**Background**

A start-up sells water monitoring to river and lake authorities. It needs its first season's boats in customers' hands. The product is an uncrewed twin-hull boat that patrols, measures the water and brings samples back.

**Goals**

- Measure pH, conductivity, turbidity and dissolved oxygen 0.5 m below the surface, and bring back two separate one-litre samples of the water measured.
- Run for 6 hours on one charge with a fifth in reserve.
- Patrol at 1 m/s, make headway at 1.5 m/s through the water, and turn on the spot.
- Carry 10 kg of samples and added instruments.
- Work in water 0.4 m deep.
- Stay afloat with both hulls holed.
- Keep a direct radio link over 1 km.
- Be easy to see by day and at dusk.
- Let anyone alongside stop every drive by hand.
- Give access to bottles and fuses without removing covers.

**Constraints**

- At most 1.7 m long, 0.85 m wide and 1.1 m high, ready to run.
- At most 55 kg without payload. Two people carry it and may set it down hard; allow 2 g.
- Fresh water, weed, groundings, rain and full sun, with air at 0 to 40 °C. Electrical parts sealed to IP65.
- It takes the customers' plug-in sensors: 14 mm diameter, 92 mm long, M12 x 1 stud, 11 x 1.5 mm O-ring on the neck. It also takes their one-litre bottles: 104 mm diameter, 136 mm high with cap.
- 60 boats a year. Aim for a build cost of €9,000 each and no more than €25,000 of tooling.
- The maker has a general fabrication and assembly shop. Regional suppliers offer castings, composites, plastic and rubber mouldings, machined and sheet metal, printed parts, electronics and surface treatment.

**Design reasoning**

**What the patrol asks for**

The heaviest boat allowed is 55 + 10 = 65 kg. Two carriers share 640 N, and a 2 g jolt puts about 640 N on each. I budget an average of 160 W, so 6 hours take 960 Wh.

**Decisions**

1. **Moulded hulls, 1,500 mm long and 734 mm over both.** Each is one 5 mm HDPE rotational moulding, 250 mm wide. Glass laminate means laying up 120 hulls a year by hand. An injection tool for a 1.5 m hull would overrun the tooling budget. The hulls differ only in the side on which fixings, sockets and the leak-probe hole sit, so one cavity can serve both. All 44 threaded inserts are blind and moulded in, so no screw pierces the skin.

2. **Foam in the ends, open bilge between.** Each hull holds 540 g and 485 g of 32 kg/m³ foam: 2 x 1.025 / 0.032 = 64 litres in all. The parts add up to about 48 kg, or 58 kg loaded. The open bilge has a leak probe and a drain.

3. **Two fixed thrusters, no rudder.** A rudder cannot turn a boat that is standing still. Thrusters 484 mm apart can, by pushing opposite ways. At 1.5 m/s the wetted front is 2 x 0.25 x 0.115 = 0.058 m². With an assumed drag coefficient of 0.5 the drag is 32 N, or 49 W. At 40% propulsive efficiency that needs about 120 W at the shafts. The motors give 2 x 0.8 N m x 314 rad/s = 500 W.

4. **100 mm propellers behind skegs.** The axis is 67 mm above the skeg's foot and the duct's radius is 57 mm, so the duct clears the ground by 10 mm. A 150 mm propeller with the same duct margin would reach 15 mm below the skeg and cut into the hull. Aluminium skids protect the ducts when the bow is lifted.

5. **Direct drive in a water-cooled tube.** The shaft is hardened 420 stainless. At the 3 mm pin hole in its 8 mm end, the 1.6 N m peak gives 1,600 / 68.5 mm³ = 23 MPa. A 6000 bearing takes thrust both ways, and a 698 floats on a wave spring. Two lip seals with grease between them keep water out.

6. **A probe on a winch, not a fixed leg.** A leg reaching 0.5 m down would ground in 0.4 m of water. The winch lowers the probe 550 mm through a well between the hulls. At a cord radius of 34 mm, a 0.7 kg probe with 1 kg extra needs 1.7 x 9.81 x 0.034 = 0.57 N m; the gearmotor gives 1.5 N m. Its self-locking worm holds the load. A helical groove keeps the cord in one layer.

7. **Sampling through the probe.** The inlet sits just below the sensors. A reversible peristaltic pump (0.3 N m, bought with its gearmotor) and three valves fill either bottle. Run backward, the pump rinses the sensors through four 0.6 mm jets. At an estimated 0.32 L/min, 5,330 mm³/s / 1.13 mm² = 4.7 m/s.

8. **Three beams, two of them sliding.** The beams are 30 x 30 x 2 mm 6061 tube. The keels stand 484 mm apart, so if one beam took the whole boat at 2 g in mid-span, 1,275 N x 484 mm / 4 / 1,961 mm³ = 79 MPa. Outer beams sit up to 455 mm from the middle one. Moulding tolerance of 1% moves their bolts 4.6 mm, and 30 K of warming about 2 mm more. The middle beam is therefore fixed, and the others have slots of 7 mm each way.

9. **Everything on the deck, under a lift-off cabin.** A 2.5 mm aluminium deck carries batteries, winch and electronics. The cabin is a spray hood, held by six screws; the electrical units under it have their own sealing, except the minus bar, which is only covered. Bent sheet needs no mould, which serves the tooling limit. Small complex housings are printed in PA12 for the same reason.

10. **One hatch for daily work.** Its 473 x 228 mm opening reaches bottles, plugs and the pack and charge fuses. Eight quarter-turn latches squeeze the gasket from 6 to 4.5 mm. Two 3.5 N m torque hinges give 7 N m against an estimated 6.5 N m, a thin margin still to be tested, and an aramid cord stops the hatch at 95°. That is too little to keep the hatch and its mast off someone's hands: the hinges must be 5 N m each, so 10 N m or 1.5 times the estimate, and the hatch will then need a push to close.

11. **Power.** Two 25.6 V, 25 Ah LiFePO4 packs store 1,280 Wh. Each has a 40 A fuse and an isolating diode. The latching stop button cuts the contactor, winch and pump while the computer keeps running.

12. **Sight and radio.** Yellow panels, mast lamps and side lights make the boat visible. The 525 mm antennas stand on the hatch and bring the height to 959 mm.

**Making the boat**

- Hulls: rotational moulding, then drilling. The moulding asks for rounded edges and sockets with rounded floors.
- Deck, cabin, mast, skids, trays and brackets: laser-cut and bent 5052. The roof's tail is rolled.
- Beams and grips: sawn 6061 tube. Beam end plates are welded on.
- Motor tubes and caps: turned 6061, hard anodised. Propeller shafts: turned, hardened, ground.
- Winch cheeks: laser-cut 6061 with milled bearing seats. Winch shaft: turned 316 with ground journals.
- Propellers, pylons, ducts, well, drum, control box and switch recess: printed PA12.
- Probe body and sensor plate: turned acetal. Guard, nozzle and pipes: 316.
- Front face and light bands: laser-cut acrylic, the front bent hot. Coaming: ASA sheet. Gaskets: cut foam.
- Bought: motors, packs, winch gearmotor, slip ring, pump, valves, sensors, radios, computer, hinges, latches and switches.

**Cables and hoses**

Power runs in one 20 mm loom down the starboard side in seven clips, with the plus cable between the two minus cables to keep their field off the compass. Signal leads lie in flat clips along the deck's edges. A slip ring and a rotary union take signals and water off the drum.

**From bare hulls to a boat**

1. Mould, drill and foam the hulls.
2. Bolt the beams to the port hull, insert both grips, and use them to guide on the starboard hull.
3. Build the thrusters on the bench; fit them, then the skids.
4. Fit the deck, leak probes, well, pump and winch; plug in the probe from below.
5. Add power units, bottle rack, radar, control box, switch panel, batteries and harness.
6. Lower the finished cabin, screw it down and plug in its leads through the hatch.

For service, sensors unscrew through the guard's open end. Packs are charged in place.

**Check against the brief**

- Depth 0.5 m: met; the sensors reach about 0.56 m at the estimated light waterline.
- Two one-litre samples: met; each bottle has its own valve, and the third lets the shared line be flushed first.
- 6 hours with a fifth left: not shown. The reserve allows 1,280 Wh x 0.8 / 6 h = 171 W, only 7% over my budget. Consumption has to be measured, with cold packs too, and the packs enlarged if it is higher.
- 1 and 1.5 m/s, turning on the spot: to be tested.
- 10 kg payload: missed in part. The estimated loaded draught includes it, but beyond the two bottles no bay or fixing is kept for added instruments. The deck needs a bay with fixings for the 8 kg or so that two full bottles leave; its place has to be worked out with the trim, and may cost a longer cabin.
- 0.4 m of water: met, with an estimated loaded draught of 0.18 m and the probe raised.
- Afloat when holed: 64 litres against 58 kg; to be tested. At the full 65 kg the foam alone would not suffice. The HDPE skins float themselves; their share has to be added up, and the foam extended into the bilge if the sum falls short.
- IP65: missed at the minus bar, which is only covered; the rest to be tested. The bar needs an IP65 housing with cable glands, for which room on the deck has to be found.
- 1 km radio, visibility, weed, groundings, sun and 0 to 40 °C: to be tested.
- Hand stop: met; one button cuts all four drives, on the centreline aft, 367 mm from either side.
- Bottles and fuses: bottles (216 mm across the pair) and power fuses met through the hatch's 228 mm opening; the control fuse is on the outside panel.
- Size: met at 1,500 x 734 x 959 mm, of 1,700 x 850 x 1,100 mm.
- Mass: met on estimate. The budget is 43 kg, the parts add up to 48 kg of the 55 kg allowed; to be weighed.
- 2 g set-down: met in the beams at 79 MPa, and in the grips at 640 N x 360 mm / 4 / 770 mm³ = 75 MPa. 6061-T6 yields at 240 MPa, or about 105 MPa beside the beams' welds, which see 42 MPa. The skids' bending and the pull on the hull inserts have to be worked out, and the whole boat tested.
- Sensors and bottles: met, 14 mm ports and 106 mm rack holes.
- Cost: not costed; build and tooling both need suppliers' prices before release. One hull cavity, bent sheet and printed housings serve it.

I accept these weak spots. Changing a pack or opening the control box means lifting off the cabin. Ashore the boat stands about 6° nose down.

The roof bears an estimated shove of only 160 N at the open hatch's far end. Someone leaning there can exceed that, so the roof must get a doubler at the hinges and the cord's lug.

The roof rails are not for lifting. I don't accept that one, as they look like handles and the boat could be dropped: they must come off, and the cabin is then lifted by the rim of its open hatchway.

I have yet to put the stronger hinges, the bare roof, its doubler, the sealed minus bar and the instrument bay into the model that follows. All five hold up its release: the first three for safety, the others because the brief asks for them.

design.py (build123d, millimetres) builds the pieces and their assembly, and ends with product, the parts list, where each made piece names the folder of its shop programs. Its other words: bodies: what moves as one, the first standing still; joins: how the copies of a body hold; joints: a tree, each at 0 in the pose drawn; after: joints that move first; holds_by: the pair that keeps a setting, or hand, or load; stops: copies that meet at the end of a range; couples: gears, screws, belts and cables; springs: their two ends; cables: drawn only; order: each copy with the way it comes from, and how far; show: about six seconds of the product at work; slings: cloth or cord fast to two bodies; carries: the load of its use; yearly: how many are made in a year; spec: the ratings, loads, sizes and flows of such a product; drives: what moves each axis; tools: tool points with their payload; balances: it walks, flies, swims or balances. Part 1 of 4:

FILE: design.py
"""X runs from the noses aft, -y is port."""
import functools
import math

from build123d import *


# ---------------------------------------------------------------- sizes
# Pontoons
LENGTH, HULL_Y, HULL_W, HULL_WALL = 1500, 242, 250, 5
DECK_Z = 260
KEEL_Z, PAD_Z, RUN_X = 68, 128, (970, 1260)  # the bottom rises aft to a flat pad for the thruster
SKEG, SKEG_W, SKEG_R = [(900, 125), (1150, 0), (1235, 0), (1235, 160), (900, 160)], 40, (24, 16, 8)  # side view, width, radii of corners, edges and root
SHEER_X, SHEER_R, ROCKER_R = 590, 2300, 1450
EDGE_R, STERN_R, BILGE_R, ENTRY = 16, 24, 18, 20
# height, x of the stem, radius of the nose, x of full breadth, half breadth
WATERLINES = [(50, 190, 14, 560, 52), (80, 130, 24, 500, 88), (110, 78, 34, 450, 111), (140, 40, 44, 410, 123), (170, 14, 52, 385, 125), (200, 1, 56, 375, 125),
              (230, 1, 55, 375, 125), (260, 7, 48, 385, 125), (290, 19, 37, 400, 125), (320, 38, 26, 420, 125), (350, 64, 18, 440, 125)]
TUNNEL = HULL_Y - HULL_W / 2
BILGE_X = (560, 1020)  # foam fills each end, and the bilge between them is open
DRAIN_X, DRAIN_D, LEAK_AT, LEAK_D, LEAK_L = 940, 16, (700, 166), 12, 170  # the drain is in the keel
GRIP_D, GRIP_WALL, GRIP_PLAY, GRIP_END = 25, 2, 0.5, 2  # the ends lie against the rounded floors of their sockets
BOW_GRIP, STERN_GRIP = (230, 210, 180), (1455, 220, 147)  # x, z and half length of the bars to carry and tow by

# Deck and cross beams
PLATE, FLOOR_Z, BEND_X, RISE = 2.5, 264, 610, 4.5
FLOOR = FLOOR_Z + PLATE
FORE = Pos(BEND_X, 0, FLOOR + PLATE) * Rot(0, RISE, 0) * Pos(0, 0, -PLATE)  # top of the foredeck, which follows the sheer
LIP_H, GASKET_T, SEAL_GAP, STOP_D = 26, 3, 2, 8  # closed-cell foam, squeezed a third against solid stops
GASKET_BEVEL, CABIN_STOP_D = (5, 1), 12  # width of the bevel and thickness at its edge: bevels and cones lead the cabin's walls down
BEAM, BEAM_WALL, BEAM_PLATE = 30, 2, (90, 100, 5)
BEAM_HALF = TUNNEL - BEAM_PLATE[2]
BEAM_BOLTS, BEAM_SCREW_Y = [(x, z) for z in (-46, -86) for x in (-30, 30)], 92
FORE_BEAM_X = -150
BEAMS = [FORE * Pos(FORE_BEAM_X, 0, -PLATE), Pos(905, 0, FLOOR_Z), Pos(1360, 0, FLOOR_Z)]
HULL_INSERT, FOOT_INSERT, BEAM_NUT = (8, 16, 18), (5, 11, 14), (5, 7, 12)  # thread, width, length
INSERT_WAIST = (2, 5)  # from and to, below its face
PIN_R, BOSS_R = 3, 2  # at the closed end of a socket or an insert, and where the melt gathers round its root
FIXED_BEAM, BEAM_SLIDE = 1, 7  # each way in the outer beams' slots: 4.6 for the moulding's 1%, and 2 for its growth in 30 K
BEAM_SLEEVE, BEAM_WASHER = (8.4, 12, BEAM_PLATE[2] + 0.6), (8.4, 24, 2)  # bore, outside, length; the sleeve stands 0.2 clear of the thickest coated plate

# Cabin
CABIN_X, CABIN_HALF, ROOF_Z, SKIN = (213, 1410), 190, 418, 2
KNUCKLE_X, KNUCKLE_R, TAPER, FRONT_R, TAIL_R = 615, 600, 5, 47, 135
TAIL_AT = (CABIN_X[1] - TAIL_R, 0, ROOF_Z - TAIL_R)
WALL_X, FRONT_T, FRONT_LAP, FRONT_Z, APRON = 258, 3, 285, 294, (104, 262)
PANEL_T, BAND_T, BAND_X, BOND = 1.5, 2, (385, 1290), 0.1
EDGE_BREAK = 0.25  # on the cut edges of the cabin's sheets
PANEL_CREST = [(1411, 315), (1220, 360), (1103, 379), (993, 390), (855, 395), (668, 395), (507, 393), (350, 389)]
BAND_TOP = [(366, 382), (507, 384), (668, 386), (855, 383), (978, 374), (1103, 356), (1220, 330), (1320, 305)]
BAND_FOOT = [(360, 371), (507, 373), (668, 374), (855, 370), (978, 360), (1103, 340), (1245, 302)]
PANEL_KNEE, KNEE_R, PANEL_SEAM = (606, 305), 300, 1.5
SIDE_SCREW_X, SIDE_SCREW_Z = (780, 1162), 278
TAIL_SCREW_Y, TAIL_SCREW_Z = (-120, 120), 276
FORE_LIP = (-315, -25)  # from the deck's bend
SIDE_LAMP, SIDE_LAMP_D = (1150, 338), 10  # the side light, behind the opal band
SWITCH_PANEL = Pos(TAIL_AT) * Rot(0, 45, 0) * Pos(0, 0, 118)  # recess in the roof's tail
SWITCH_PITCH, RECESS, RECESS_ANGLE, RECESS_WALL = 60, (98, 184), 46, 3
CONTROL_FUSE = SWITCH_PANEL * Pos(-32, -SWITCH_PITCH / 2, 0)
RECESS_FLANGE, RECESS_LEG = (14, 7), (1331, 1395, 100, 4)  # width and angle of the flange; a leg's x from and to, y and thickness
RECESS_FIXINGS = [Pos(x, s * 124, FLOOR) for s in (-1, 1) for x in (RECESS_LEG[0] + 8, RECESS_LEG[1] - 8)]

# Roof fittings
HATCH_X, HATCH_HALF, HATCH_R, COAMING = (690, 1215), 140, 16, (26, 8)
HATCH_SEAL, HATCH_SEAL_W = (6, 4.5), 7  # free and squeezed; closed-cell EPDM ASTM D1056 2A1, 35 kPa at most, which puts 48 N on each latch
HATCH_Z = ROOF_Z + COAMING[1] + HATCH_SEAL[1]
HATCH_T = 3
HATCH_TOP = HATCH_Z + HATCH_T
LATCH_INSET, LATCH_SQUARE, CATCH = COAMING[0] + 16, 6, (30, 14, 3)  # a catch's reach, width and thickness
LATCH_GRIP = HATCH_TOP - ROOF_Z + SKIN
LATCHES = [Pos(x, s * (HATCH_HALF - LATCH_INSET), HATCH_TOP) * Rot(0, 0, 90 * s) for x in (800, 965, 1130) for s in (-1, 1)]  # their x points at the rim
LATCHES += [Pos(HATCH_X[0] + LATCH_INSET, 0, HATCH_TOP) * Rot(0, 0, 180), Pos(HATCH_X[1] - LATCH_INSET, 0, HATCH_TOP)]
HANDLE_X, HANDLE_SPAN = 824, 84
HINGE_X, HINGE_Y, HINGE_RISE, HATCH_OPEN = HATCH_X[0] - 4, 95, 5.5, 95
HINGE_RANGE = 110  # the check cord stops the hatch well before the hinges do
HINGES = [Pos(HINGE_X, s * HINGE_Y, HATCH_TOP) for s in (-1, 1)]
LEAF, KNUCKLE = (52, 30, 3), (10, 14, 5)  # length, width, thickness; diameter, width of the middle one, pin
LEAF_HOLES = [(40, -8), (40, 8)]
CHECK_X, CHECK_Y, CHECK_LUG = 1058, (106, 86), (32, 8, 7)  # the check cord's studs in roof and hatch; width, reach past the stud and radii of the roof's lug
CHECK_D, CHECK_L, CHECK_R, CHECK_FALL = 2, 530, 7, (1027, 1042)  # taut with the hatch open; shut, it hangs between bottle rack and control box
CHECK_EYES = [Pos(CHECK_X, CHECK_Y[0], ROOF_Z) * Rot(0, 0, 180), Pos(CHECK_X, CHECK_Y[1], HATCH_Z) * Rot(0, 180, 0)]  # their x points at the hinge
EYE, EYE_NECK, EYE_BARREL, EYE_BEND = (4.3, 9, 1.2), (8, 5), (4, 8, 7), 40  # bore, outside, thickness; length, width; diameter, length, grip; bent into the line of pull
RAIL_X, RAIL_Y, RAIL_D, RAIL_WALL, RAIL_RISE = (680, 1200), 168, 18, 1.5, 15
POST_X, POST_R = (700, 940, 1180), 12
POSTS = [(x, s * RAIL_Y) for x in POST_X for s in (-1, 1)]
PUCKS, VENTS, WHIP_AT = [(660, 0), (1246, 0)], [(364, 50), (526, 50)], (1230, -125)
ANTENNAS, ANTENNA_H, WHIP_H = [(1165, -85), (1165, 85)], 525, 196
MAST_X, MAST_HALF, MAST_DEPTH, MAST_Z = 982, 55, 44, (450, 650)
MAST_SCREW_Y, MAST_SCREW_Z, FOOT_SCREW_X, FOOT_W, MAST_FOOT_T = 35, (459, 477), 966, 30, 4
MAST_LAMP, MAST_LAMP_Z, CAMERA_Z, CAMERA_SCREW_Y = (20, 9), 636, 540, 15
STAY_TOP, STAY_FOOT, STAY_W = (1014, 484), (1080, 38), 14
MAST_GLANDS = [(1010, -12), (1010, 12)]  # lamps, camera

# Thrusters, along their own z with +x up
POD_X, POD_Z = 1318, 67
PODS = [Plane((POD_X, s * HULL_Y, POD_Z), x_dir=(0, 0, 1), z_dir=(1, 0, 0)).location for s in (-1, 1)]
POD_D, POD_L, SPIGOT_D, SPIGOT_L, CAP_T = 58, 102, 52, 20, 3
GROOVE, SPIGOT_SCREW = (15.5, 2.7, 48.8), 6.5  # O-ring 48 x 2: from the spigot's root, width, root diameter
MOUTH_D, MOUTH_L, MOUTH_CONE = 54, 10, 3  # the bore is wider than the O-ring as far as the screw holes, then closes on it by a cone
POD_SCREW_ANGLES, POD_GLAND_R, COLLAR_R, COLLAR_W = (60, 180, 300), 16.5, 33, 16
NOSE_L, DUCT_R, DUCT_Z = 60, 57, (120, 168)
STRUT = (41, 44, 16)  # middle, half chord, thickness
STATOR_D, STATOR_Z, ROTOR_D = 50, (40, 70), 29.4
FRONT_BOSS, TAIL_BOSS = (23, 12), (34, 3.5)  # diameter, length; the lead is joined to the winding in the room round the front one
B698, B6000, LIP_SEAL = (8, 19, 6), (10, 26, 8), (10, 19, 7)  # bore, outside, width
BORE_CLIP, SHAFT_CLIP = (27.2, 1.2), (9.6, 1)  # DIN 472 26 and DIN 471 10: groove diameter, thickness
RELIEF_698, RELIEF_6000, SHAFT_ROOM, GREASE_ROOM = 16, 22, 14, 3
SEAT_PLAY, JOURNAL_GRIP, BEARING_SPRING, CLIP_PLAY = 0.01, 0.008, 1, 0.1  # seats H7, journals ground k5; the 6000 takes the thrust both ways, the 698 floats on a wave spring
TAIL_END, HUB_Z, HUB_D, HUB_BORE, DRIVE_PIN_Z, SHAFT_END = 120, (122, 146), 30, 8, 125, 158
PROP_D, PROP_PITCH = 100, 70
BLADE = [(13, 20, 5), (22, 27, 4.2), (32, 33, 3.2), (42, 31, 2.4), (50, 18, 1.6)]  # radius, chord, thickness
FOOT_Z, FOOT_T = PAD_Z - POD_Z, 6
FOOT_SCREWS = [(y, z) for y in (-41, 41) for z in (7, 75)]
FOOT_HOLE, FOOT_WASHER = 7, (5.3, 15, 1.2)  # wide enough for the moulding's 1%
SKID_T, SKID_SOLE, SKID_HALF, SKID_FOOT = 3, 27, 66, 96  # thickness; half widths of the sole, over the legs and over the feet
SKID_SIDE = [(1455, 0), (1490, 0), (1490, 50), (1475, 112), (1475, PAD_Z), (1415, PAD_Z), (1415, 112), (1455, 50)]  # the sole ends aft of the duct
SKID_SCREWS = [(x, y) for x in (1427, 1463) for y in (-84, 84)]
MOTOR_LEAD, LEAD_CLIP = 9, (12, 1.5, 14)  # 3 x 2.5 mm2; a clip's width, thickness, and reach from its screw
LEAD_RISE, LEAD_X = (POD_X - 55, HULL_Y - 27), 1293  # where the lead meets the hull, behind the skeg, and where it climbs the tunnel's side
MOTOR_SOCKET = (1300, 99)

# Winch and probe
WELL_X, WELL_HOLE, WELL_D, WELL_TOP, WELL_SKIRT, WELL_LID, WELL_EYE = 790, 110, 67, 44, 40, 6, 26
KEEPER_GAP, KEEPER_T, KEEPER_REACH, KEEPER_STEM = 2, 6, 12, (-24, -16, 24)  # from the cord; above and below the drum's axis; x from and to, and y to
WELL_SCREWS = [(x, y) for x in (-52, 52) for y in (-45, 45)]
CORD_D, CORD_PITCH, CORD_TURNS, CORD_STOP = 8, 10, 4, (13, 10)  # 1.4 turns never leave the drum
DRUM_D, DRUM_RIB, DRUM_Z, DRUM_FLANGE, DRUM_HUB, DRUM_ROOM = 60, 3, (-7, 48), (78, 3), (30, 14), (20, 52)
CORD_R, PROBE_TRAVEL = (DRUM_D + CORD_D) / 2, 550
CORD_WALK = CORD_PITCH * PROBE_TRAVEL / (math.tau * CORD_R)
DIVE_R, DIVE_ANGLE = 3 * CORD_D, 125  # the bend by which the cord's end passes into the drum
DIVE = Pos(DIVE_R - CORD_R, 0, CORD_PITCH * CORD_TURNS)
DIVE_MOUTH, DIVE_MOUTH_ANGLE = (14, 6, 4.5), 235  # length, width and depth of the slot that leaves a 2 mm lip where the cord goes under the drum's skin
CORD_END = DIVE * Rot(0, 0, DIVE_ANGLE) * Pos(-DIVE_R, 0, 0) * Rot(90, 0, 0)  # z along the cord
WINCH_H, WINCH_HALF, CHEEK = 110, 70, (60, 12)
WINCH_AT = (WELL_X + CORD_R, 0, FLOOR + WINCH_H)
WINCH = Plane(WINCH_AT, x_dir=(1, 0, 0), z_dir=(0, 1, 0)).location  # z along the shaft, +y down
CHEEK_HOLES, CHEEK_SCREW_X, CHEEK_WINDOW = [(x, y) for x in (-17, 17) for y in (-17, 17)], 20, (32, 55)
WINCH_SHAFT_D, WINCH_FLAT, DRUM_PIN_Z = 12, (86, 112, 4), 58
WATERWAY, NIPPLE_Z, NIPPLE_D, TORQUE_ARM = (8, 44), -38, 4, 1  # the sample leaves through the shaft: depth of its M5 thread and of its drilling
HOME = Pos(WELL_X, 0, FLOOR + 19) * Rot(0, 0, 200) * Pos(WELL_D / 2, 0, 0) * Rot(0, 90, 0)  # the home switch's face, z outward
HOME_BOSS, FINE_NUT = 10, (12, 17, 4)
PROBE = Pos(WELL_X, 0, FLOOR + WELL_TOP)
PROBE_D, PROBE_L, PROBE_ROOM, PROBE_FLANGE = 60, 58, 44, 4
GUARD_D, GUARD_WALL, GUARD_Z, GUARD_WINDOW, GUARD_ROWS = 63.5, 1.5, (-188, -15), 18, (-75, -104, -133, -162)
PROBE_SCREW_ANGLES = (0, 90, 180, 270)
ELECTRODE_R, ELECTRODE_ANGLES, ELECTRODE_D, ELECTRODE_L = 16, (45, 135, 225, 315), 14, 92  # all four faces lie level
ELECTRODES = [(ELECTRODE_R * math.cos(math.radians(a)), ELECTRODE_R * math.sin(math.radians(a))) for a in ELECTRODE_ANGLES]
PORT_DEPTH, PORT_LEAD, PORT_GROOVE = 7, 0.7, (3.5, 2, 11.6)  # a sensor's sealing bore and its lead-in; O-ring 11 x 1.5: from the face, width, root diameter
HUB, HUB_SCREWS, HUB_EAR = (48, 12), [(-17, 0), (17, 0)], 2
PROBE_THREAD, PLUG_SEAT, PLUG_TOP = 16, 4, 32

# Sampler
PUMP_AT, PUMP_H, PUMP_SCREW = (790, -128), 42, 25
PUMP = Plane((*PUMP_AT, FLOOR + PUMP_H), x_dir=(0, 1, 0), z_dir=(1, 0, 0)).location  # z along the shaft, +y up
PUMP_FOOT = [(22, -18), (22, 18)]
BOTTLE_X, BOTTLE_Y, BOTTLE = 965, 56, (104, 122)
RACK, RACK_FOOT = (120, 116, 56), 24  # length, half width, height
RACK_SCREWS = [(x, s * (RACK[1] + 15)) for x in (-45, 45) for s in (-1, 1)]
INTAKE_D, INTAKE_WALL, INTAKE_Z = 6, 1, (-161, -8)  # down the probe's middle
NOZZLE_D, NOZZLE_Z, NOZZLE_CONE, NOZZLE_SCREW_Z = (12, 15), (-20, 8), -9, 3  # collar and head; heights from the sensors' faces
JET_D, JET_ANGLE, FOOT_VALVE, VALVE_TAP = 0.6, 45, (10, 5, 11), (6, 9.5)  # the valve's thread, stud and body; depth of thread and of drill
DIP_AT, DIP_Z, FERRULE, STRAINER = (872, 74), (145, 260), 8, (11, 18, 1.5)  # the pipe that draws the rinse water; a strainer's diameter, length and ports
HOSE_D, BARB = 6, (4.6, 3)  # polyurethane hose 4 x 6; outside and bore of its barbs

# Batteries, radar and power parts
BATTERY, BATTERY_X, BATTERY_Y = (250, 134, 110), -165, 76
BATTERIES = [FORE * Pos(BATTERY_X, s * BATTERY_Y, 0) for s in (-1, 1)]
TRAY_T, TRAY_LIP, PAD_T, PAD_SET, STRAP_W, STRAP_T, STRAP_SCREW = 1.5, 22, 4, 3, 40, 2, 141
PAD_W, PAD_X, BATTERY_PLAY = 30, 80, 0.7
RADAR, RADAR_H, RADAR_SCREW_Y = FORE * Pos(-362, 0, 0), 55, 35
RADAR_FOOT = [(20, -35), (20, 35)]
EAR_T = 3
# place and distance between the two screws
UNITS = {"Fuse holder": ([Pos(752, s * 76, FLOOR) for s in (-1, 1)], 66),  # all four fuses are changed through the hatch
         "Charge fuse": ([Pos(728, s * 100, FLOOR) for s in (-1, 1)], 44),
         "Isolating diodes": ([Pos(685, 0, FLOOR) * Rot(0, 0, 90)], 80),
         "Valve manifold": ([Pos(884, 0, FLOOR) * Rot(0, 0, 90)], 104),
         "Contactor": ([Pos(1348, -60, FLOOR)], 64),
         "Minus bar": ([Pos(1344, 40, FLOOR)], 92),
         "Brake chopper": ([Pos(1348, -8, FLOOR)], 64),
         "Breaker": ([Pos(1350, s * 156, FLOOR) for s in (-1, 1)], 56),
         "Motor controller": ([Pos(1225, s * 156, FLOOR) for s in (-1, 1)], 76)}

# Harness: what runs between the deck's units is fixed to the deck, so the cabin lifts off it
LOOM_X, LOOM_Y, LOOM_JOG = (640, 1317), (146, 123.5), (1045, 1155)  # the power loom: across, down the starboard side, in past the motor controller, and across again
LOOM_D, LOOM_CLIP = 20, (12, 3, 18)  # a clip's width, thickness, and reach from its screw
LOOM_Z = FLOOR + LOOM_CLIP[1] + LOOM_D / 2
LOOM_SEATS = [(LOOM_X[0], 80, 180), *((x, LOOM_Y[0], 90) for x in (705, 785, 880, 1035)), *((x, LOOM_Y[1], -90) for x in (1165, 1277))]  # x, y, turn
LOOM_CLIPS = [Pos(x, y, FLOOR) * Rot(0, 0, turn) * Pos(-LOOM_CLIP[2], 0, 0) for x, y, turn in LOOM_SEATS]
FLAT_CLIP, FLAT_PITCH, FLAT_LEADS = (14, 1.5, 4.2), 4.4, 5  # length, wall, height of its room
# the signal leads lie side by side: middle of the lane, the face that it is on, whether on it or under it, and its clips
LANES = {"deck": (168, FLOOR, 1, (748, 845, 945, 1050)), "roof": (146, ROOF_Z - SKIN, -1, (765, 850, 930, 1010)), "hatch": (66, HATCH_Z, -1, (755, 840, 925, 1045))}

# Control box: it stands mouth down on its aluminium lid, which lies on the deck and hands it the heat
BOX, BOX_WALL, BOX_RIM, BOX_R, LID_T = (240, 220, 72), 3, (15, 8), 8, 3
BOX_LID = Pos(1165, 0, FLOOR)
BOX_AT = BOX_LID * Pos(0, 0, LID_T + SEAL_GAP + BOX[2]) * Rot(180, 0, 0)
BOX_EARS = [(x, s * (BOX[1] / 2 + 9)) for s in (-1, 1) for x in (-80, 80)]
BOX_SCREWS = [(x, y) for x in (-113, 0, 113) for y in (-103, 0, 103) if x or y]
SOCKET_X, SOCKET_Y = [-92 + 28 * k for k in range(4)], (80, 40)  # on top, under the hatch's opening
BOARD, BOARD_Z = (170, 100, 1.6), 11
BOARD_AT = Pos(53, 0, BOARD_Z) * Rot(0, 0, 90)
BOARD_HOLES = [(x, y) for x in (-80, 0, 80) for y in (-45, 45)]
PLUG_X, PLUG_Y, ROUTER_PLUG, CAMERA_PLUG = (-67, -49, -31, -13, 13, 31, 49, 67), 44, (-79, 22), (-79, 6)
# place on the lid, size, distance between the two screws; the network sockets face the free room aft
MODULES = {"Computer": ((-48, -50), (110, 85, 28), 90), "Router": ((-61, 50), (83, 74, 25), 64), "RTK receiver": ((68, 66), (70, 50, 16), 54)}
PATCH_Y, PATCH_PLUG = 25, (28, 16, 14)
SMA_X, BOX_VENT = [-92 + 21 * k for k in range(5)], (-50, 30)

UP, DOWN = (0, 0, 1), (0, 0, -1)
BASE = (Align.CENTER, Align.CENTER, Align.MIN)
PITCH = {3: 0.5, 4: 0.7, 5: 0.8, 6: 1, 8: 1.25}
CLEAR = {3: 3.4, 4: 4.5, 5: 5.5, 8: 9}
CLINCH = {4: (5.4, 7.9), 5: (6.4, 8.7)}  # hole, body
CLINCH_STUD = (4, 12)  # thread and hole, length from its flush head
SUNK_HEAD = 6.72  # ISO 10642 M3


# ---------------------------------------------------------------- features
def frame(at, way=UP):
    return Plane(origin=at, z_dir=way).location


def spot(place, x=0, y=0, z=0):
    return (place * Pos(x, y, z)).position


def axis_of(place):
    return Plane(place).z_dir


def radial(angle, r, z):
    """A place on a round piece's side, with z pointing outward."""
    return Rot(0, 0, angle) * Pos(r, 0, z) * Rot(0, 90, 0)


def block(x0, x1, y0, y1, z0, z1, mode=Mode.ADD):
    with Locations((x0, y0, z0)):
        Box(x1 - x0, y1 - y0, z1 - z0, align=Align.MIN, mode=mode)


def boss(places, d, length, mode=Mode.ADD):
    """Cylinders that rise from the places along their z, or sink if the length is negative."""
    with Locations(*places):
        Cylinder(d / 2, abs(length), align=(Align.CENTER, Align.CENTER, Align.MIN if length > 0 else Align.MAX), mode=mode)


def bore(places, d, length):
    boss(places, d, length, Mode.SUBTRACT)


def tapped(places, d, depth, drilled, pitch=None):
    """Blind tapped holes that sink from the places."""
    bore(places, d, -depth)
    bore(places, d - (pitch or PITCH[d]), -drilled)


def outline(points, plane=Plane.XZ):
    with BuildSketch(plane) as s:
        with BuildLine():
            Polyline(*points, close=True)
        make_face()
    return s.sketch


def rounded(w, h, r, at=(0, 0), plane=Plane.XY):
    with BuildSketch(plane) as s:
        with Locations(at):
            RectangleRounded(w, h, r)
    return s.sketch


def hexagon(across, z=0):
    with BuildSketch(Plane.XY.offset(z)) as s:
        RegularPolygon(across / 2, 6, major_radius=False)
    return s.sketch


def folded(points, t, plane, r=None):
    """The section of a bent sheet: points on its middle line, r inside its bends."""
    with BuildSketch(plane) as s:
        with BuildLine():
            FilletPolyline(*points, radius=(r or t) + t / 2)
        trace(line_width=t)
    return s.sketch


def flange(a, b, t, height, place=Location()):
    """Folds a square flange up from the edge a to b of a sheet that lies from z = 0 to t; the sheet is left of the edge."""
    along = Vector(*b) - Vector(*a)
    way = along.normalized()
    across = Plane(place * Plane(a, x_dir=(way.Y, -way.X, 0), z_dir=-way).location)
    extrude(folded([(-t, t / 2), (1.5 * t, t / 2), (1.5 * t, height)], t, across), along.length, dir=-across.z_dir)


def edges_broken(sheet, t):
    """A sheet with its outline and windows chamfered on both faces; the small holes stay square for their nuts and seals."""
    with BuildPart() as p:
        add(sheet)
        skins = p.faces().filter_by(lambda f: 2 * f.area > t * f.outer_wire().length)
        rims = [e for f in skins for wire in f.wires() if wire.length > 60 for e in wire.edges()]
        chamfer([e for e in rims if sum(e.is_same(other) for other in rims) == 1], EDGE_BREAK)
    return p.part


# ---------------------------------------------------------------- pontoons
def waterlines(inset):
    """The hull's waterlines, moved inward square to the skin."""
    lean, rows = math.sin(math.radians(ENTRY)), []
    for k, (z, stem, r, shoulder, half) in enumerate(WATERLINES):
        below, above = WATERLINES[max(k - 1, 0)], WATERLINES[min(k + 1, len(WATERLINES) - 1)]
        d_stem, d_r, _, d_half = ((v - u) / (above[0] - below[0]) for u, v in zip(below[1:], above[1:]))
        front, cheek, side = (inset * math.hypot(1, s) for s in (d_stem, d_r - (d_stem + d_r) * lean, d_half))
        rows.append((z, stem + front, r - front + (front - cheek) / (1 - lean), shoulder, half - side))
    return rows


def waterline(z, stem, r, shoulder, half, inset):
    entry, end, corner = math.radians(ENTRY), LENGTH - inset, STERN_R - inset
    x, y = stem + r - r * math.sin(entry), r * math.cos(entry)
    with BuildLine(Plane.XY.offset(z)) as line:
        ThreePointArc((x, -y), (stem, 0), (x, y))
        for s in (1, -1):
            Bezier((x, s * y), (x + (half - y) / math.tan(entry), s * half), (shoulder, s * half))
            Line((shoulder, s * half), (end - corner, s * half))
            RadiusArc((end - corner, s * half), (end, s * (half - corner)), s * corner)
        Line((end, half - corner), (end, corner - half))
    return Face(Wire(line.edges()))


@functools.cache
def hull_body(inset=0):
    sections = [waterline(*row, inset) for row in waterlines(inset)]
    run = 2 * math.atan2(PAD_Z - KEEL_Z, RUN_X[1] - RUN_X[0])
    run_r = (RUN_X[1] - RUN_X[0]) / 2 / math.sin(run)
    with BuildPart() as p:
        loft(sections)
        with BuildSketch(Plane.XZ):
            with BuildLine():
                Polyline((SHEER_X, DECK_Z - inset), (LENGTH + 20, DECK_Z - inset), (LENGTH + 20, PAD_Z + inset), (RUN_X[1], PAD_Z + inset))
                CenterArc((RUN_X[1], PAD_Z - run_r), run_r + inset, 90, math.degrees(run))
                CenterArc((RUN_X[0], KEEL_Z + run_r), run_r - inset, -90, math.degrees(run))
                Line((RUN_X[0], KEEL_Z + inset), (SHEER_X, KEEL_Z + inset))
                rocker = CenterArc((SHEER_X, KEEL_Z + ROCKER_R), ROCKER_R - inset, -90, -25)
                sheer = CenterArc((SHEER_X, DECK_Z + SHEER_R), SHEER_R + inset, -90, -16)
                Line(rocker @ 1, sheer @ 1)
            make_face()
        extrude(amount=HULL_W, both=True, mode=Mode.INTERSECT)
        for up, r in ((1, EDGE_R), (-1, BILGE_R)):
            edges = [e for f in p.faces() if f.geom_type in (GeomType.PLANE, GeomType.CYLINDER) and up * f.normal_at().Z > 0.85 for e in f.edges()]
            fillet([e for e in edges if sum(e.is_same(other) for other in edges) == 1], r - inset)
    return p.part


def skeg(inset):
    """The boat stands on it ashore, and rides up on it aground."""
    with BuildPart() as p:
        with BuildSketch(Plane.XZ) as s:
            Polygon(*SKEG, align=None)
            fillet(s.vertices().filter_by(lambda v: v.Y < KEEL_Z), SKEG_R[0])
            if inset:
                offset(amount=-inset, kind=Kind.INTERSECTION)
        extrude(amount=SKEG_W / 2 - inset, both=True)
        fillet([e for f in p.faces().filter_by(Axis.Y) for e in f.edges() if e.bounding_box().min.Z < KEEL_Z], SKEG_R[1] - inset)
    return p.part


def beam_bolts(side, beams=BEAMS):
    """Places on a hull's inner side, z pointing into the tunnel."""
    return [frame(spot(beam, x, side * TUNNEL, z), (0, -side, 0)) for beam in beams for x, z in BEAM_BOLTS]


def foot_bolts(side):
    return [frame((POD_X + z, side * HULL_Y + y, PAD_Z), DOWN) for y, z in FOOT_SCREWS]


def skid_bolts(side):
    return [frame((x, side * HULL_Y + y, PAD_Z), DOWN) for x, y in SKID_SCREWS]


LEAD_OFF = MOTOR_LEAD / 2 + LEAD_CLIP[1]


def lead_run(side):
    """The ends of the motor lead's run across the hull's bottom."""
    return Vector(LEAD_RISE[0], side * LEAD_RISE[1], PAD_Z - LEAD_OFF), Vector(LEAD_X, side * (TUNNEL - LEAD_OFF), PAD_Z - LEAD_OFF)


def clip_bolts(side):
    """One under the hull and one on its inner side; x points at the lead."""
    a, b = lead_run(side)
    under_hull = Plane((a + b) / 2 + Vector(0, 0, LEAD_OFF), x_dir=(b - a).cross(Vector(0, 0, side)), z_dir=DOWN)
    beside = Plane((b.X, side * TUNNEL, 180), x_dir=(1, 0, 0), z_dir=(0, -side, 0))
    return [plane.location * Pos(-LEAD_CLIP[2], 0, 0) for plane in (under_hull, beside)]


def drain(side):
    return frame((DRAIN_X, side * HULL_Y, KEEL_Z), DOWN)


def hull_holes(side):
    """Place in the hull's own frame and diameter of each drilled hole."""
    holes = [(drain(side), DRAIN_D), (Pos(LEAK_AT[0], side * LEAK_AT[1], DECK_Z), LEAK_D)]
    return [(Pos(0, -side * HULL_Y, 0) * place, d) for place, d in holes]


def insert_body(d, across, length, out=0):
    """The skin fills its square waist and its knurl, which take the screw's pull and torque."""
    start, end = INSERT_WAIST
    with BuildPart() as p:
        boss([(0, 0, out)], across, -length - out)  # the knurl is left out
        fillet(p.edges().sort_by(Axis.Z)[0], PIN_R)
        bore([(0, 0, -start)], 2 * across, start - end)
        extrude(rounded(d + 3, d + 3, 1.5, plane=Plane.XY.offset(-start)), start - end)
    return p.part


def insert_seats(side):
    """Place in the hull's own frame and size of each moulded-in insert. All are blind: no fixing pierces the hull."""
    seats = [(place, HULL_INSERT) for place in beam_bolts(side)] + [(place, FOOT_INSERT) for place in foot_bolts(side) + clip_bolts(side) + skid_bolts(side)]
    return [(Pos(0, -side * HULL_Y, 0) * place, size) for place, size in seats]


def hull_inserts(side, out=2):
    """The room that the inserts keep free in the skin."""
    bodies = {size: insert_body(*size, out) for size in (HULL_INSERT, FOOT_INSERT)}
    return [place * bodies[size] for place, size in insert_seats(side)]


def mould_pins(side, skin=0):
    """The pins for the grips' sockets, or the skin that builds up on them and on the inserts."""
    pins = [(frame((x, side * (TUNNEL - HULL_Y), z), (0, -side, 0)), GRIP_D + GRIP_PLAY, half + GRIP_END - TUNNEL) for x, z, half in (BOW_GRIP, STERN_GRIP)]
    if skin:
        pins += [(place, across, length) for place, (_, across, length) in insert_seats(side)]
    solids = []
    for place, d, depth in pins:
        with BuildPart() as pin:
            boss([(0, 0, 2)], d + 2 * skin, -2 - depth - skin)
            fillet(pin.edges().sort_by(Axis.Z)[0], PIN_R + skin)
        solids.append(place * pin.part)
    return solids


@functools.cache
def pontoon(side, inset=0):
    """The outer shape, or the room so far inside it."""
    body, fin, pins = hull_body(inset), skeg(inset), mould_pins(side, inset)
    with BuildPart() as p:
        add(body)
        add(fin)
        fillet(p.edges(Select.NEW), SKEG_R[2] + inset)
        add(pins, mode=Mode.SUBTRACT)
        if inset:
            fillet(p.edges(Select.NEW), BOSS_R + HULL_WALL - inset)
    return p.part


def hull(side):
    outer, room, inserts = pontoon(side), pontoon(side, HULL_WALL), hull_inserts(side)
    with BuildPart() as p:
        add(outer)
        add(inserts, mode=Mode.SUBTRACT)
        add(room, mode=Mode.SUBTRACT)
        for place, d in hull_holes(side):
            bore([place * Pos(0, 0, 1)], d, -2 * HULL_WALL)
    return p.part


def make_port_hull():
    return hull(-1)


def make_starboard_hull():
    return hull(1)


def foam_core(side, aft=False):
    """The pontoon stands on one end, and a weighed shot is let down into that end by a hose through the drain hole; the leak probe's hole vents it.
    It rises to a plug of the full section, which ends 80 or more short of both holes. The two plugs float a holed pontoon level."""
    room, pins = pontoon(side, HULL_WALL + 0.5), mould_pins(side, HULL_WALL + BOSS_R + 1)  # it clings to the skin, but is drawn clear of it and with a flat crown
    with BuildPart() as p:
        add(room)
        add(pins, mode=Mode.SUBTRACT)
        split(bisect_by=Plane.YZ.offset(BILGE_X[aft]), keep=Keep.TOP if aft else Keep.BOTTOM)
    return p.part


def grip(half):
    """A bar across the tunnel, caught in the pontoons' sockets."""
    start = [frame((0, -half, 0), (0, 1, 0))]
    with BuildPart() as p:
        boss(start, GRIP_D, 2 * half)
        bore(start, GRIP_D - 2 * GRIP_WALL, 2 * half)
    return p.part


def make_bow_grip():
    return grip(BOW_GRIP[2])


def make_stern_grip():
    return grip(STERN_GRIP[2])


# ---------------------------------------------------------------- bridge
def make_cross_beam():
    with BuildPart() as p:
        with BuildSketch(Plane.XZ):
            with Locations((0, -BEAM / 2)):
                Rectangle(BEAM, BEAM)
                Rectangle(BEAM - 2 * BEAM_WALL, BEAM - 2 * BEAM_WALL, mode=Mode.SUBTRACT)
        extrude(amount=BEAM_HALF, both=True)
        bore([(0, s * BEAM_SCREW_Y, 0) for s in (-1, 1)], BEAM_NUT[1], -2 * BEAM_WALL)
    return p.part


def end_plate(slide):
    w, h, t = BEAM_PLATE
    with BuildPart() as p:
        with BuildSketch():
            with Locations((0, -h / 2)):
                RectangleRounded(w + 2 * slide, h, 8)
            with Locations(*BEAM_BOLTS):
                if slide:
                    SlotCenterToCenter(2 * slide, BEAM_SLEEVE[1] + 0.3, mode=Mode.SUBTRACT)
                else:
                    Circle(CLEAR[8] / 2, mode=Mode.SUBTRACT)
        extrude(amount=t)
        bore([(0, -BEAM / 2, 0)], 8, t)  # vents the tube while it is welded
    return p.part


def make_beam_plate():
    return end_plate(0)


def make_slotted_plate():
    """Its bolts are tight on steel sleeves, which slide in the slots."""
    return end_plate(BEAM_SLIDE)


def cabin_half(x):
    return CABIN_HALF - max(KNUCKLE_X - x, 0) * math.tan(math.radians(TAPER))


LIP_X, LIP_Y = CABIN_X[1] - SKIN - SEAL_GAP, CABIN_HALF - SKIN - SEAL_GAP
UNIT_SCREWS = [place * Pos(s * span / 2, 0, 0) for places, span in UNITS.values() for place in places for s in (-1, 1)]
WELL_FIXINGS = [Pos(WELL_X + x, y, FLOOR) for x, y in WELL_SCREWS]
PUMP_FIXINGS = [Pos(PUMP_AT[0] - x, PUMP_AT[1] + y, FLOOR) for x, y in PUMP_FOOT]
RACK_FIXINGS = [Pos(BOTTLE_X + x, y, FLOOR) for x, y in RACK_SCREWS]
RADAR_FIXINGS = [RADAR * Pos(x, y, 0) for x, y in RADAR_FOOT]
BOX_FIXINGS = [BOX_LID * Pos(x, y, 0) for x, y in BOX_EARS]
STRAP_FIXINGS = [place * Pos(s * STRAP_SCREW, 0, 0) for place in BATTERIES for s in (-1, 1)]
DECK_NUTS = UNIT_SCREWS + WELL_FIXINGS + PUMP_FIXINGS + RACK_FIXINGS + RADAR_FIXINGS + BOX_FIXINGS + RECESS_FIXINGS + LOOM_CLIPS
BEAM_FIXINGS = [beam * Pos(0, s * BEAM_SCREW_Y, PLATE) for beam in BEAMS for s in (-1, 1)]
CHEEK_FIXINGS = [Pos(WINCH_AT[0] + x, s * (WINCH_HALF + CHEEK[1] / 2), FLOOR) for s in (-1, 1) for x in (-CHEEK_SCREW_X, CHEEK_SCREW_X)]
LIP_FIXINGS = [frame((x, s * LIP_Y, SIDE_SCREW_Z), (0, s, 0)) for s in (-1, 1) for x in SIDE_SCREW_X]
TAIL_FIXINGS = [frame((LIP_X, y, TAIL_SCREW_Z), (1, 0, 0)) for y in TAIL_SCREW_Y]
MOTOR_SOCKETS = [Pos(MOTOR_SOCKET[0], s * MOTOR_SOCKET[1], FLOOR) for s in (-1, 1)]


def make_deck():
    half, aft = LIP_Y - 2 * PLATE, LIP_X - 2 * PLATE
    edge = lambda x, s: (x, s * (cabin_half(BEND_X + x) - CABIN_HALF + half))
    nose = CABIN_X[0] + SKIN + FRONT_T + 1 - BEND_X
    level, sloped = Pos(0, 0, FLOOR_Z), FORE * Pos(0, 0, -PLATE)
    with BuildPart() as p:
        block(BEND_X, aft, -half, half, FLOOR_Z, FLOOR)
        revolve(p.faces().sort_by(Axis.X)[0], Axis((BEND_X, 0, FLOOR + PLATE), (0, 1, 0)), RISE)
        with BuildSketch(Plane(sloped)) as foredeck:
            Polygon((0, -half), (0, half), (-10, half), edge(-10, 1), edge(nose, 1), edge(nose, -1), edge(-10, -1), (-10, -half), align=None)
            fillet(foredeck.vertices().group_by(Axis.X)[0], FRONT_R - 8)
        extrude(amount=PLATE)
        flange((BEND_X + 15, -half), (aft - 4, -half), PLATE, LIP_H, level)
        flange((aft - 4, half), (BEND_X + 15, half), PLATE, LIP_H, level)
        flange((aft, 4 - half), (aft, half - 4), PLATE, LIP_H - 6, level)
        flange(edge(FORE_LIP[0], -1), edge(FORE_LIP[1], -1), PLATE, LIP_H, sloped)
        flange(edge(FORE_LIP[1], 1), edge(FORE_LIP[0], 1), PLATE, LIP_H, sloped)
        bore(DECK_NUTS + LIP_FIXINGS + TAIL_FIXINGS, CLINCH[4][0], -PLATE)
        bore(STRAP_FIXINGS, CLINCH[5][0], -PLATE)
        bore(BEAM_FIXINGS + CHEEK_FIXINGS, CLEAR[5], -PLATE)
        bore(MOTOR_SOCKETS, 20.5, -PLATE)
        bore([(LEAK_AT[0], s * LEAK_AT[1], FLOOR) for s in (-1, 1)], 18, -PLATE)
        bore([(WELL_X, 0, FLOOR)], WELL_HOLE, -PLATE)
        bore([(*DIP_AT, FLOOR)], 12.5, -PLATE)
    return p.part


def strip_section(width):
    bevel, edge = GASKET_BEVEL
    half = [(width / 2, 0), (width / 2, edge), (width / 2 - bevel, GASKET_T)]
    return half + [(-y, z) for y, z in reversed(half)]


# width, ends, holes for the stops
SIDE_STRIP, FORE_STRIP, TAIL_STRIP = (20, (629, 1395), SIDE_SCREW_X), (20, (-143, 143), ()), (16, (-175, 175), TAIL_SCREW_Y)


def gasket_strip(width, ends, holes):
    with BuildPart() as p:
        extrude(outline(strip_section(width), Plane.YZ.offset(ends[0])), ends[1] - ends[0], dir=(1, 0, 0))
        if holes:
            bore([(x, 0, 0) for x in holes], CABIN_STOP_D, GASKET_T)
    return p.part


def make_side_gasket():
    return gasket_strip(*SIDE_STRIP)


def make_fore_gasket():
    return gasket_strip(*FORE_STRIP)


def fore_lip(side):
    """The middle of a foredeck lip's outer face, with z pointing outward."""
    x = sum(FORE_LIP) / 2
    y = cabin_half(BEND_X + x) - CABIN_HALF + LIP_Y
    return FORE * Pos(x, side * y, SIDE_SCREW_Z - FLOOR) * Rot(0, 0, side * TAPER) * Rot(-90 * side, 0, 0)


def make_tail_gasket():
    return gasket_strip(*TAIL_STRIP)


# ---------------------------------------------------------------- cabin
def side_strip(side, inset, t):
    """The plan of a sheet that follows the cabin's side, with its outer face so far inside the wall's."""
    middle, taper, x0 = inset + t / 2, math.radians(TAPER), CABIN_X[0]
    line = [(x0, cabin_half(x0) - middle / math.cos(taper)), (KNUCKLE_X + middle * math.tan(taper / 2), CABIN_HALF - middle), (CABIN_X[1] + 10, CABIN_HALF - middle)]
    return folded([(x, side * y) for x, y in line], t, Plane.XY, KNUCKLE_R - inset - t)


def sill(x):
    return FLOOR_Z + max(BEND_X - x, 0) * math.tan(math.radians(RISE))


def cabin_side(side):
    top, aft = ROOF_Z - SKIN - BOND, CABIN_X[1] - SKIN - BOND
    with BuildPart() as p:
        extrude(side_strip(side, 0, SKIN), ROOF_Z, dir=UP)
        with BuildSketch(Plane.XZ) as s:
            Polygon((WALL_X, sill(WALL_X)), (BEND_X, FLOOR_Z), (aft, FLOOR_Z), (aft, top), (WALL_X, top), align=None)
            fillet(s.vertices().group_by(Axis.X)[-1].sort_by(Axis.Y)[-1], TAIL_R - SKIN - BOND)
            with Locations(*[(x, SIDE_SCREW_Z) for x in SIDE_SCREW_X]):
                Circle(CLEAR[4] / 2, mode=Mode.SUBTRACT)
            with Locations(SIDE_LAMP):
                Circle(SIDE_LAMP_D / 2, mode=Mode.SUBTRACT)
        extrude(amount=2 * CABIN_HALF, both=True, mode=Mode.INTERSECT)
    return p.part


def make_port_side():
    return edges_broken(cabin_side(-1), SKIN)


def make_starboard_side():
    return edges_broken(cabin_side(1), SKIN)


def panel_window():
    with BuildSketch(Plane.XZ) as s:
        with BuildLine():
            Spline(*BAND_TOP)
            FilletPolyline(BAND_TOP[-1], PANEL_KNEE, BAND_TOP[0], radius=KNEE_R)
        make_face()
    return s.sketch


def panel_seam(start, end):
    """Where a tip of the crest meets the panel."""
    (x0, z0), (x1, z1) = start, end
    with BuildSketch(Plane.XZ) as s:
        with Locations(((x0 + x1) / 2, (z0 + z1 + PANEL_SEAM) / 2)):
            Rectangle(2 * math.hypot(x1 - x0, z1 - z0), PANEL_SEAM, math.degrees(math.atan2(z1 - z0, x1 - x0)))
    return s.sketch


def side_panel(side):
    x0, (x1, _), low = WALL_X + 2, PANEL_CREST[0], FLOOR_Z + 1
    with BuildPart() as p:
        extrude(side_strip(side, -PANEL_T - BOND, PANEL_T), ROOF_Z, dir=UP)
        with BuildSketch(Plane.XZ):
            with BuildLine():
                FilletPolyline(BAND_TOP[-1], PANEL_KNEE, BAND_TOP[0], radius=KNEE_R)
                Polyline(BAND_TOP[0], PANEL_CREST[-1], (x0, ROOF_Z - 1), (x0, sill(x0) + 1), (BEND_X, low))
                FilletPolyline((BEND_X, low), (x1, low), PANEL_CREST[0], radius=20)
                Line(PANEL_CREST[0], BAND_TOP[-1])
            make_face()
            with Locations(*[(x, SIDE_SCREW_Z) for x in SIDE_SCREW_X]):
                Circle(CLEAR[4] / 2, mode=Mode.SUBTRACT)
        extrude(amount=2 * CABIN_HALF, both=True, mode=Mode.INTERSECT)
    return p.part


def crest(side):
    """The arch over the light band, with a seam to the panel at each end."""
    with BuildPart() as p:
        extrude(side_strip(side, -PANEL_T - BOND, PANEL_T), ROOF_Z, dir=UP)
        with BuildSketch(Plane.XZ):
            with BuildLine():
                Spline(*PANEL_CREST)
                Line(PANEL_CREST[-1], BAND_TOP[0])
                Spline(*BAND_TOP)
                Line(BAND_TOP[-1], PANEL_CREST[0])
            make_face()
        extrude(amount=2 * CABIN_HALF, both=True, mode=Mode.INTERSECT)
        for ends in ((PANEL_CREST[-1], BAND_TOP[0]), (BAND_TOP[-1], PANEL_CREST[0])):
            extrude(panel_seam(*ends), 2 * CABIN_HALF, both=True, mode=Mode.SUBTRACT)
    return p.part


def make_port_crest():
    return edges_broken(crest(-1), PANEL_T)


def make_starboard_crest():
    return edges_broken(crest(1), PANEL_T)


def make_port_panel():
    return edges_broken(side_panel(-1), PANEL_T)


def make_starboard_panel():
    return edges_broken(side_panel(1), PANEL_T)


def light_band(side):
    """An opal band in the upper edge of the panel's window; the side light shines through its aft part."""
    with BuildPart() as p:
        extrude(side_strip(side, -BAND_T - BOND, BAND_T), ROOF_Z, dir=UP)
        with BuildSketch(Plane.XZ):
            with BuildLine():
                Spline(*BAND_FOOT)
                Polyline(BAND_FOOT[-1], (BAND_X[1], BAND_FOOT[-1][1]), (BAND_X[1], ROOF_Z), (BAND_FOOT[0][0], ROOF_Z), BAND_FOOT[0])
            make_face()
        extrude(amount=2 * CABIN_HALF, both=True, mode=Mode.INTERSECT)
        for shift in (-0.6, 0.6):
            extrude(Pos(0, 0, shift) * panel_window(), 2 * CABIN_HALF, both=True, mode=Mode.INTERSECT)
        block(0, BAND_X[0], -2 * CABIN_HALF, 2 * CABIN_HALF, 0, ROOF_Z, Mode.SUBTRACT)
    return p.part


def make_port_light_band():
    return light_band(-1)


def make_starboard_light_band():
    return light_band(1)


def make_front_face():
    """Cut flat, then bent hot over a form."""
    middle = SKIN + BOND + FRONT_T / 2
    x0, half = CABIN_X[0] + middle, lambda x: cabin_half(x) - middle / math.cos(math.radians(TAPER))
    line = [(FRONT_LAP, -half(FRONT_LAP)), (x0, -half(x0)), (x0, half(x0)), (FRONT_LAP, half(FRONT_LAP))]
    with BuildPart() as p:
        extrude(folded(line, FRONT_T, Plane.XY.offset(FRONT_Z), FRONT_R - SKIN - FRONT_T), ROOF_Z - SKIN - FRONT_Z, dir=UP)
        extrude(rounded(2 * APRON[0], 100, 12, (0, APRON[1] + 50), Plane.YZ.offset(x0 - FRONT_T / 2)), FRONT_T)
    return p.part


def hatch_outline(inset=0, z=0):
    return rounded(HATCH_X[1] - HATCH_X[0] - 2 * inset, 2 * (HATCH_HALF - inset), max(HATCH_R - inset, 8), (sum(HATCH_X) / 2, 0), Plane.XY.offset(z))


def tail_sector(r0, r1, half, angle):
    """A cut through the roof's tail, from which a turn by the angle ends as far past the switch panel's middle."""
    start = Plane(Pos(TAIL_AT) * Rot(0, -45 - angle / 2, 0))
    return outline([(r0, -half), (r1, -half), (r1, half), (r0, half)], start)


ROOF_LEAF_FIXINGS, HATCH_LEAF_FIXINGS = ([(HINGE_X + way * x, s * HINGE_Y + y) for s in (-1, 1) for x, y in LEAF_HOLES] for way in (-1, 1))

def roof_opening():
    """A lug for the hatch's check cord stands into it."""
    width, reach, r = CHECK_LUG
    with BuildSketch(Plane.XY.offset(ROOF_Z)) as s:
        add(hatch_outline(COAMING[0]))
        with Locations((CHECK_X, CHECK_Y[0] - reach)):
            Rectangle(width, HATCH_HALF, align=(Align.CENTER, Align.MIN), mode=Mode.SUBTRACT)
        fillet(s.vertices().filter_by(lambda v: abs(v.X - CHECK_X) < width), r)
    return s.sketch


def roof():
    (x0, x1), middle = CABIN_X, SKIN / 2
    with BuildPart() as p:
        extrude(folded([(x0, ROOF_Z - middle), (x1 - middle, ROOF_Z - middle), (x1 - middle, FLOOR_Z)], SKIN, Plane.XZ, TAIL_R - SKIN), CABIN_HALF, both=True)
        with BuildSketch() as plan:
            port = [(x, -cabin_half(x)) for x in (x0, KNUCKLE_X, x1 + 10)]
            Polygon(*port, *[(x, -y) for x, y in reversed(port)], align=None)
            fillet(plan.vertices().group_by(Axis.X)[1], KNUCKLE_R)
            fillet(plan.vertices().group_by(Axis.X)[0], FRONT_R)
        extrude(amount=ROOF_Z + 10, mode=Mode.INTERSECT)
        extrude(roof_opening(), -SKIN, mode=Mode.SUBTRACT)
        revolve(tail_sector(TAIL_R - 10, TAIL_R + 10, RECESS[1] / 2, RECESS_ANGLE), Axis(TAIL_AT, (0, 1, 0)), RECESS_ANGLE, mode=Mode.SUBTRACT)
        for spots, d in ((POSTS, CLINCH[5][0]), (ROOF_LEAF_FIXINGS, CLINCH[4][0]), (PUCKS + VENTS, 12.5), ([WHIP_AT], 6.5), ([(CHECK_X, CHECK_Y[0])], CLINCH_STUD[0])):
            bore([(x, y, ROOF_Z) for x, y in spots], d, -SKIN)
        bore(TAIL_FIXINGS, CLEAR[4], SEAL_GAP + SKIN)
    return p.part


def make_roof():
    return edges_broken(roof(), SKIN)


SWITCHES = [SWITCH_PANEL * Pos(0, k * SWITCH_PITCH, 0) for k in (-1, 0, 1)]


R_RECESS, FLANGE_HALF, FLANGE_ANGLE = TAIL_R - SKIN - SEAL_GAP, RECESS[1] / 2 + RECESS_FLANGE[0], RECESS_ANGLE + 2 * RECESS_FLANGE[1]


def make_switch_recess():
    """It stands on the deck and is wired there; the cabin comes down on its gasket, and lifts off without it."""
    (w, l), (x0, x1, y, t) = RECESS, RECESS_LEG
    with BuildPart() as p:
        extrude(rounded(w + 2 * RECESS_WALL, l + 2 * RECESS_WALL, 6, plane=Plane(SWITCH_PANEL).offset(-RECESS_WALL)), 30)
        for s in (-1, 1):
            block(x0, x1, *sorted((s * y, s * (y + t))), FLOOR, ROOF_Z)
            extrude(rounded(x1 - x0, 32, 3, ((x0 + x1) / 2, s * (y + 16)), Plane.XY.offset(FLOOR)), EAR_T)
        extrude(rounded(x1 - x0 - 20, 40, 8, ((x0 + x1) / 2, FLOOR + 26), Plane.XZ), y + t, both=True, mode=Mode.SUBTRACT)
        boss([frame((TAIL_AT[0], -l, TAIL_AT[2]), (0, 1, 0))], 2 * R_RECESS, 2 * l, Mode.INTERSECT)
        revolve(tail_sector(R_RECESS - RECESS_WALL, R_RECESS, FLANGE_HALF, FLANGE_ANGLE), Axis(TAIL_AT, (0, 1, 0)), FLANGE_ANGLE)
        extrude(rounded(w, l, 3, plane=Plane(SWITCH_PANEL)), 30, mode=Mode.SUBTRACT)
        bore(SWITCHES, 22.5, -RECESS_WALL)
        bore([CONTROL_FUSE], 12.5, -RECESS_WALL)
        bore(RECESS_FIXINGS, CLEAR[4], EAR_T)
    return p.part


def make_recess_gasket():
    axis = Axis(TAIL_AT, (0, 1, 0))
    with BuildPart() as p:
        revolve(tail_sector(R_RECESS, R_RECESS + GASKET_T, FLANGE_HALF, FLANGE_ANGLE), axis, FLANGE_ANGLE)
        revolve(tail_sector(R_RECESS - 1, TAIL_R, RECESS[1] / 2, RECESS_ANGLE), axis, RECESS_ANGLE, mode=Mode.SUBTRACT)
    return p.part


# ---------------------------------------------------------------- hatch, rails and mast
def hatch_ring(width, t):
    with BuildPart() as p:
        extrude(hatch_outline(), t)
        extrude(hatch_outline(width), t, mode=Mode.SUBTRACT)
    return p.part


def make_coaming():
    return hatch_ring(*COAMING)


def make_hatch_gasket():
    return hatch_ring(HATCH_SEAL_W, HATCH_SEAL[0])


HANDLE_SCREWS = [(HANDLE_X + s * HANDLE_SPAN / 2, 0) for s in (-1, 1)]
FOOT_FIXINGS = [(FOOT_SCREW_X, s * MAST_SCREW_Y) for s in (-1, 1)]
STAY_FIXINGS = [(STAY_FOOT[0], s * STAY_FOOT[1]) for s in (-1, 1)]
MAST_FACE = Plane((MAST_X, 0, 0), x_dir=(0, 1, 0), z_dir=(1, 0, 0)).location  # x to starboard, y up, z aft
MAST_SCREWS = [MAST_FACE * Pos(s * MAST_SCREW_Y, z, 0) for s in (-1, 1) for z in MAST_SCREW_Z]
STAY_SCREWS = [frame((STAY_TOP[0], s * MAST_HALF, STAY_TOP[1]), (0, s, 0)) for s in (-1, 1)]
CAMERA = MAST_FACE * Pos(0, CAMERA_Z, 0)
MAST_LAMPS = [MAST_FACE * Pos(s * MAST_SCREW_Y, MAST_LAMP_Z, 0) for s in (-1, 1)]


def make_hatch():
    with BuildPart() as p:
        extrude(hatch_outline(), HATCH_T)
        for spots, d in ((HATCH_LEAF_FIXINGS, CLINCH[4][0]), (HANDLE_SCREWS, CLEAR[4]), (FOOT_FIXINGS + STAY_FIXINGS, CLINCH[5][0]), (ANTENNAS, 16.5), (MAST_GLANDS, 12.5)):
            bore(spots, d, HATCH_T)
        bore([Pos(0, 0, -HATCH_Z) * latch for latch in LATCHES], 16.5, -HATCH_T)
        bore([(CHECK_X, CHECK_Y[1])], CLINCH_STUD[0], HATCH_T)
    return p.part


def make_hatch_catch():
    """It turns in under the roof's edge, and its latch then draws it up."""
    reach, width, t = CATCH
    with BuildPart() as p:
        with BuildSketch():
            with Locations(((reach - width / 2) / 2, 0)):
                SlotOverall(reach + width / 2, width)
            Rectangle(LATCH_SQUARE + 0.2, LATCH_SQUARE + 0.2, mode=Mode.SUBTRACT)
        extrude(amount=t)
    return p.part


def make_hinge_block():
    """It lifts the hinge's roof leaf to the hatch's level."""
    (length, width, _), height = LEAF, HATCH_TOP - ROOF_Z
    with BuildPart() as p:
        extrude(rounded(length + 6, width + 6, 6, (-length / 2 - 2, 0)), height)
        fillet(p.edges().group_by(Axis.Z)[-1], 2)
        bore([(-x, y, 0) for x, y in LEAF_HOLES], CLEAR[4], height)
    return p.part


def make_mast():
    half, (z0, z1) = MAST_HALF - 2 * SKIN, MAST_Z
    top = z1 - 2 * SKIN
    with BuildPart() as p:
        block(MAST_X, MAST_X + SKIN, -half, half, z0, top)
        flange((half, z0), (half, top), SKIN, MAST_DEPTH, MAST_FACE)
        flange((-half, top), (-half, z0), SKIN, MAST_DEPTH, MAST_FACE)
        flange((half - 1, top), (1 - half, top), SKIN, MAST_DEPTH, MAST_FACE)
        bore(MAST_SCREWS, CLEAR[4], SKIN)
        bore(STAY_SCREWS, CLEAR[4], -SKIN)
        bore([CAMERA], 12, SKIN)
        bore([CAMERA * Pos(s * CAMERA_SCREW_Y, 0, 0) for s in (-1, 1)], CLEAR[3], SKIN)
        for lamp in MAST_LAMPS:
            extrude(rounded(*MAST_LAMP, 2, plane=Plane(lamp)), SKIN, mode=Mode.SUBTRACT)
    return p.part


def make_mast_foot():
    """Its origin is under the mast's inner face."""
    screw, t = FOOT_SCREW_X - MAST_X - SKIN, MAST_FOOT_T
    with BuildPart() as p:
        extrude(folded([(screw - 10, t / 2), (t / 2, t / 2), (t / 2, MAST_SCREW_Z[1] - HATCH_TOP + 10)], t, Plane.XZ), FOOT_W / 2, both=True)
        bore([(screw, 0, 0)], CLEAR[5], t)
        bore([frame((0, 0, z - HATCH_TOP), (1, 0, 0)) for z in MAST_SCREW_Z], CLINCH[4][0], t)
    return p.part


def stay(side):
    (x0, z0), (x1, y1), y = STAY_TOP, STAY_FOOT, MAST_HALF - 1.5 * SKIN
    heel = HATCH_TOP + 12
    with BuildPart() as p:
        line = [(side * (y1 - 10), HATCH_TOP + SKIN / 2), (side * y, HATCH_TOP + SKIN / 2), (side * y, heel + 6)]
        extrude(folded(line, SKIN, Plane.YZ.offset(x1)), 11, both=True)
        with BuildSketch(Plane.XZ.offset(-side * y)):
            with Locations(((x0 + x1) / 2, (z0 + heel) / 2)):
                SlotCenterToCenter(math.hypot(x1 - x0, heel - z0), STAY_W, math.degrees(math.atan2(heel - z0, x1 - x0)))
            with Locations(STAY_TOP):
                Circle(CLINCH[4][0] / 2, mode=Mode.SUBTRACT)
        extrude(amount=SKIN / 2, both=True)
        bore([(x1, side * y1, HATCH_TOP)], CLEAR[5], SKIN)
    return p.part


def make_port_stay():
    return stay(-1)


def make_starboard_stay():
    return stay(1)


def make_rail():
    start = [frame((RAIL_X[0], 0, 0), (1, 0, 0))]
    with BuildPart() as p:
        boss(start, RAIL_D, RAIL_X[1] - RAIL_X[0])
        bore(start, RAIL_D - 2 * RAIL_WALL, RAIL_X[1] - RAIL_X[0])
        bore([(x, 0, -RAIL_D) for x in POST_X], CLEAR[5], 2 * RAIL_D)
    return p.part


def make_rail_post():
    with BuildPart() as p:
        with BuildSketch(Plane.YZ):
            with Locations((0, RAIL_RISE)):
                Circle(POST_R)
            Rectangle(16, RAIL_RISE, align=(Align.CENTER, Align.MIN))
        extrude(amount=9, both=True)
        boss([(0, 0, RAIL_RISE)], 11, POST_R)
        bore([frame((-10, 0, RAIL_RISE), (1, 0, 0))], RAIL_D + 0.7, 20)
        bore([(0, 0, 0)], CLEAR[5], RAIL_RISE + POST_R)
    return p.part


# ---------------------------------------------------------------- thruster
def spigot(root, way):
    """The side of a cap's spigot with its step and its O-ring groove, from its root to its chamfered end."""
    step, r, (at, width, groove) = MOUTH_D / 2 - 0.03, SPIGOT_D / 2 - 0.03, GROOVE
    side = [(step, 0), (step, MOUTH_L - 0.3), (r, MOUTH_L + 0.7), (r, at - width / 2), (groove / 2, at - width / 2), (groove / 2, at + width / 2), (r, at + width / 2),
            (r, SPIGOT_L - 0.5), (r - 0.5, SPIGOT_L)]
    return [(x, root + way * z) for x, z in side]


def mouth(face, way):
    """The bore that takes a spigot, from its lead-in to the land that the O-ring seals on."""
    r = MOUTH_D / 2
    return [(x, face + way * z) for x, z in ((r + 0.4, 0), (r, 1), (r, MOUTH_L), (SPIGOT_D / 2, MOUTH_L + MOUTH_CONE))]
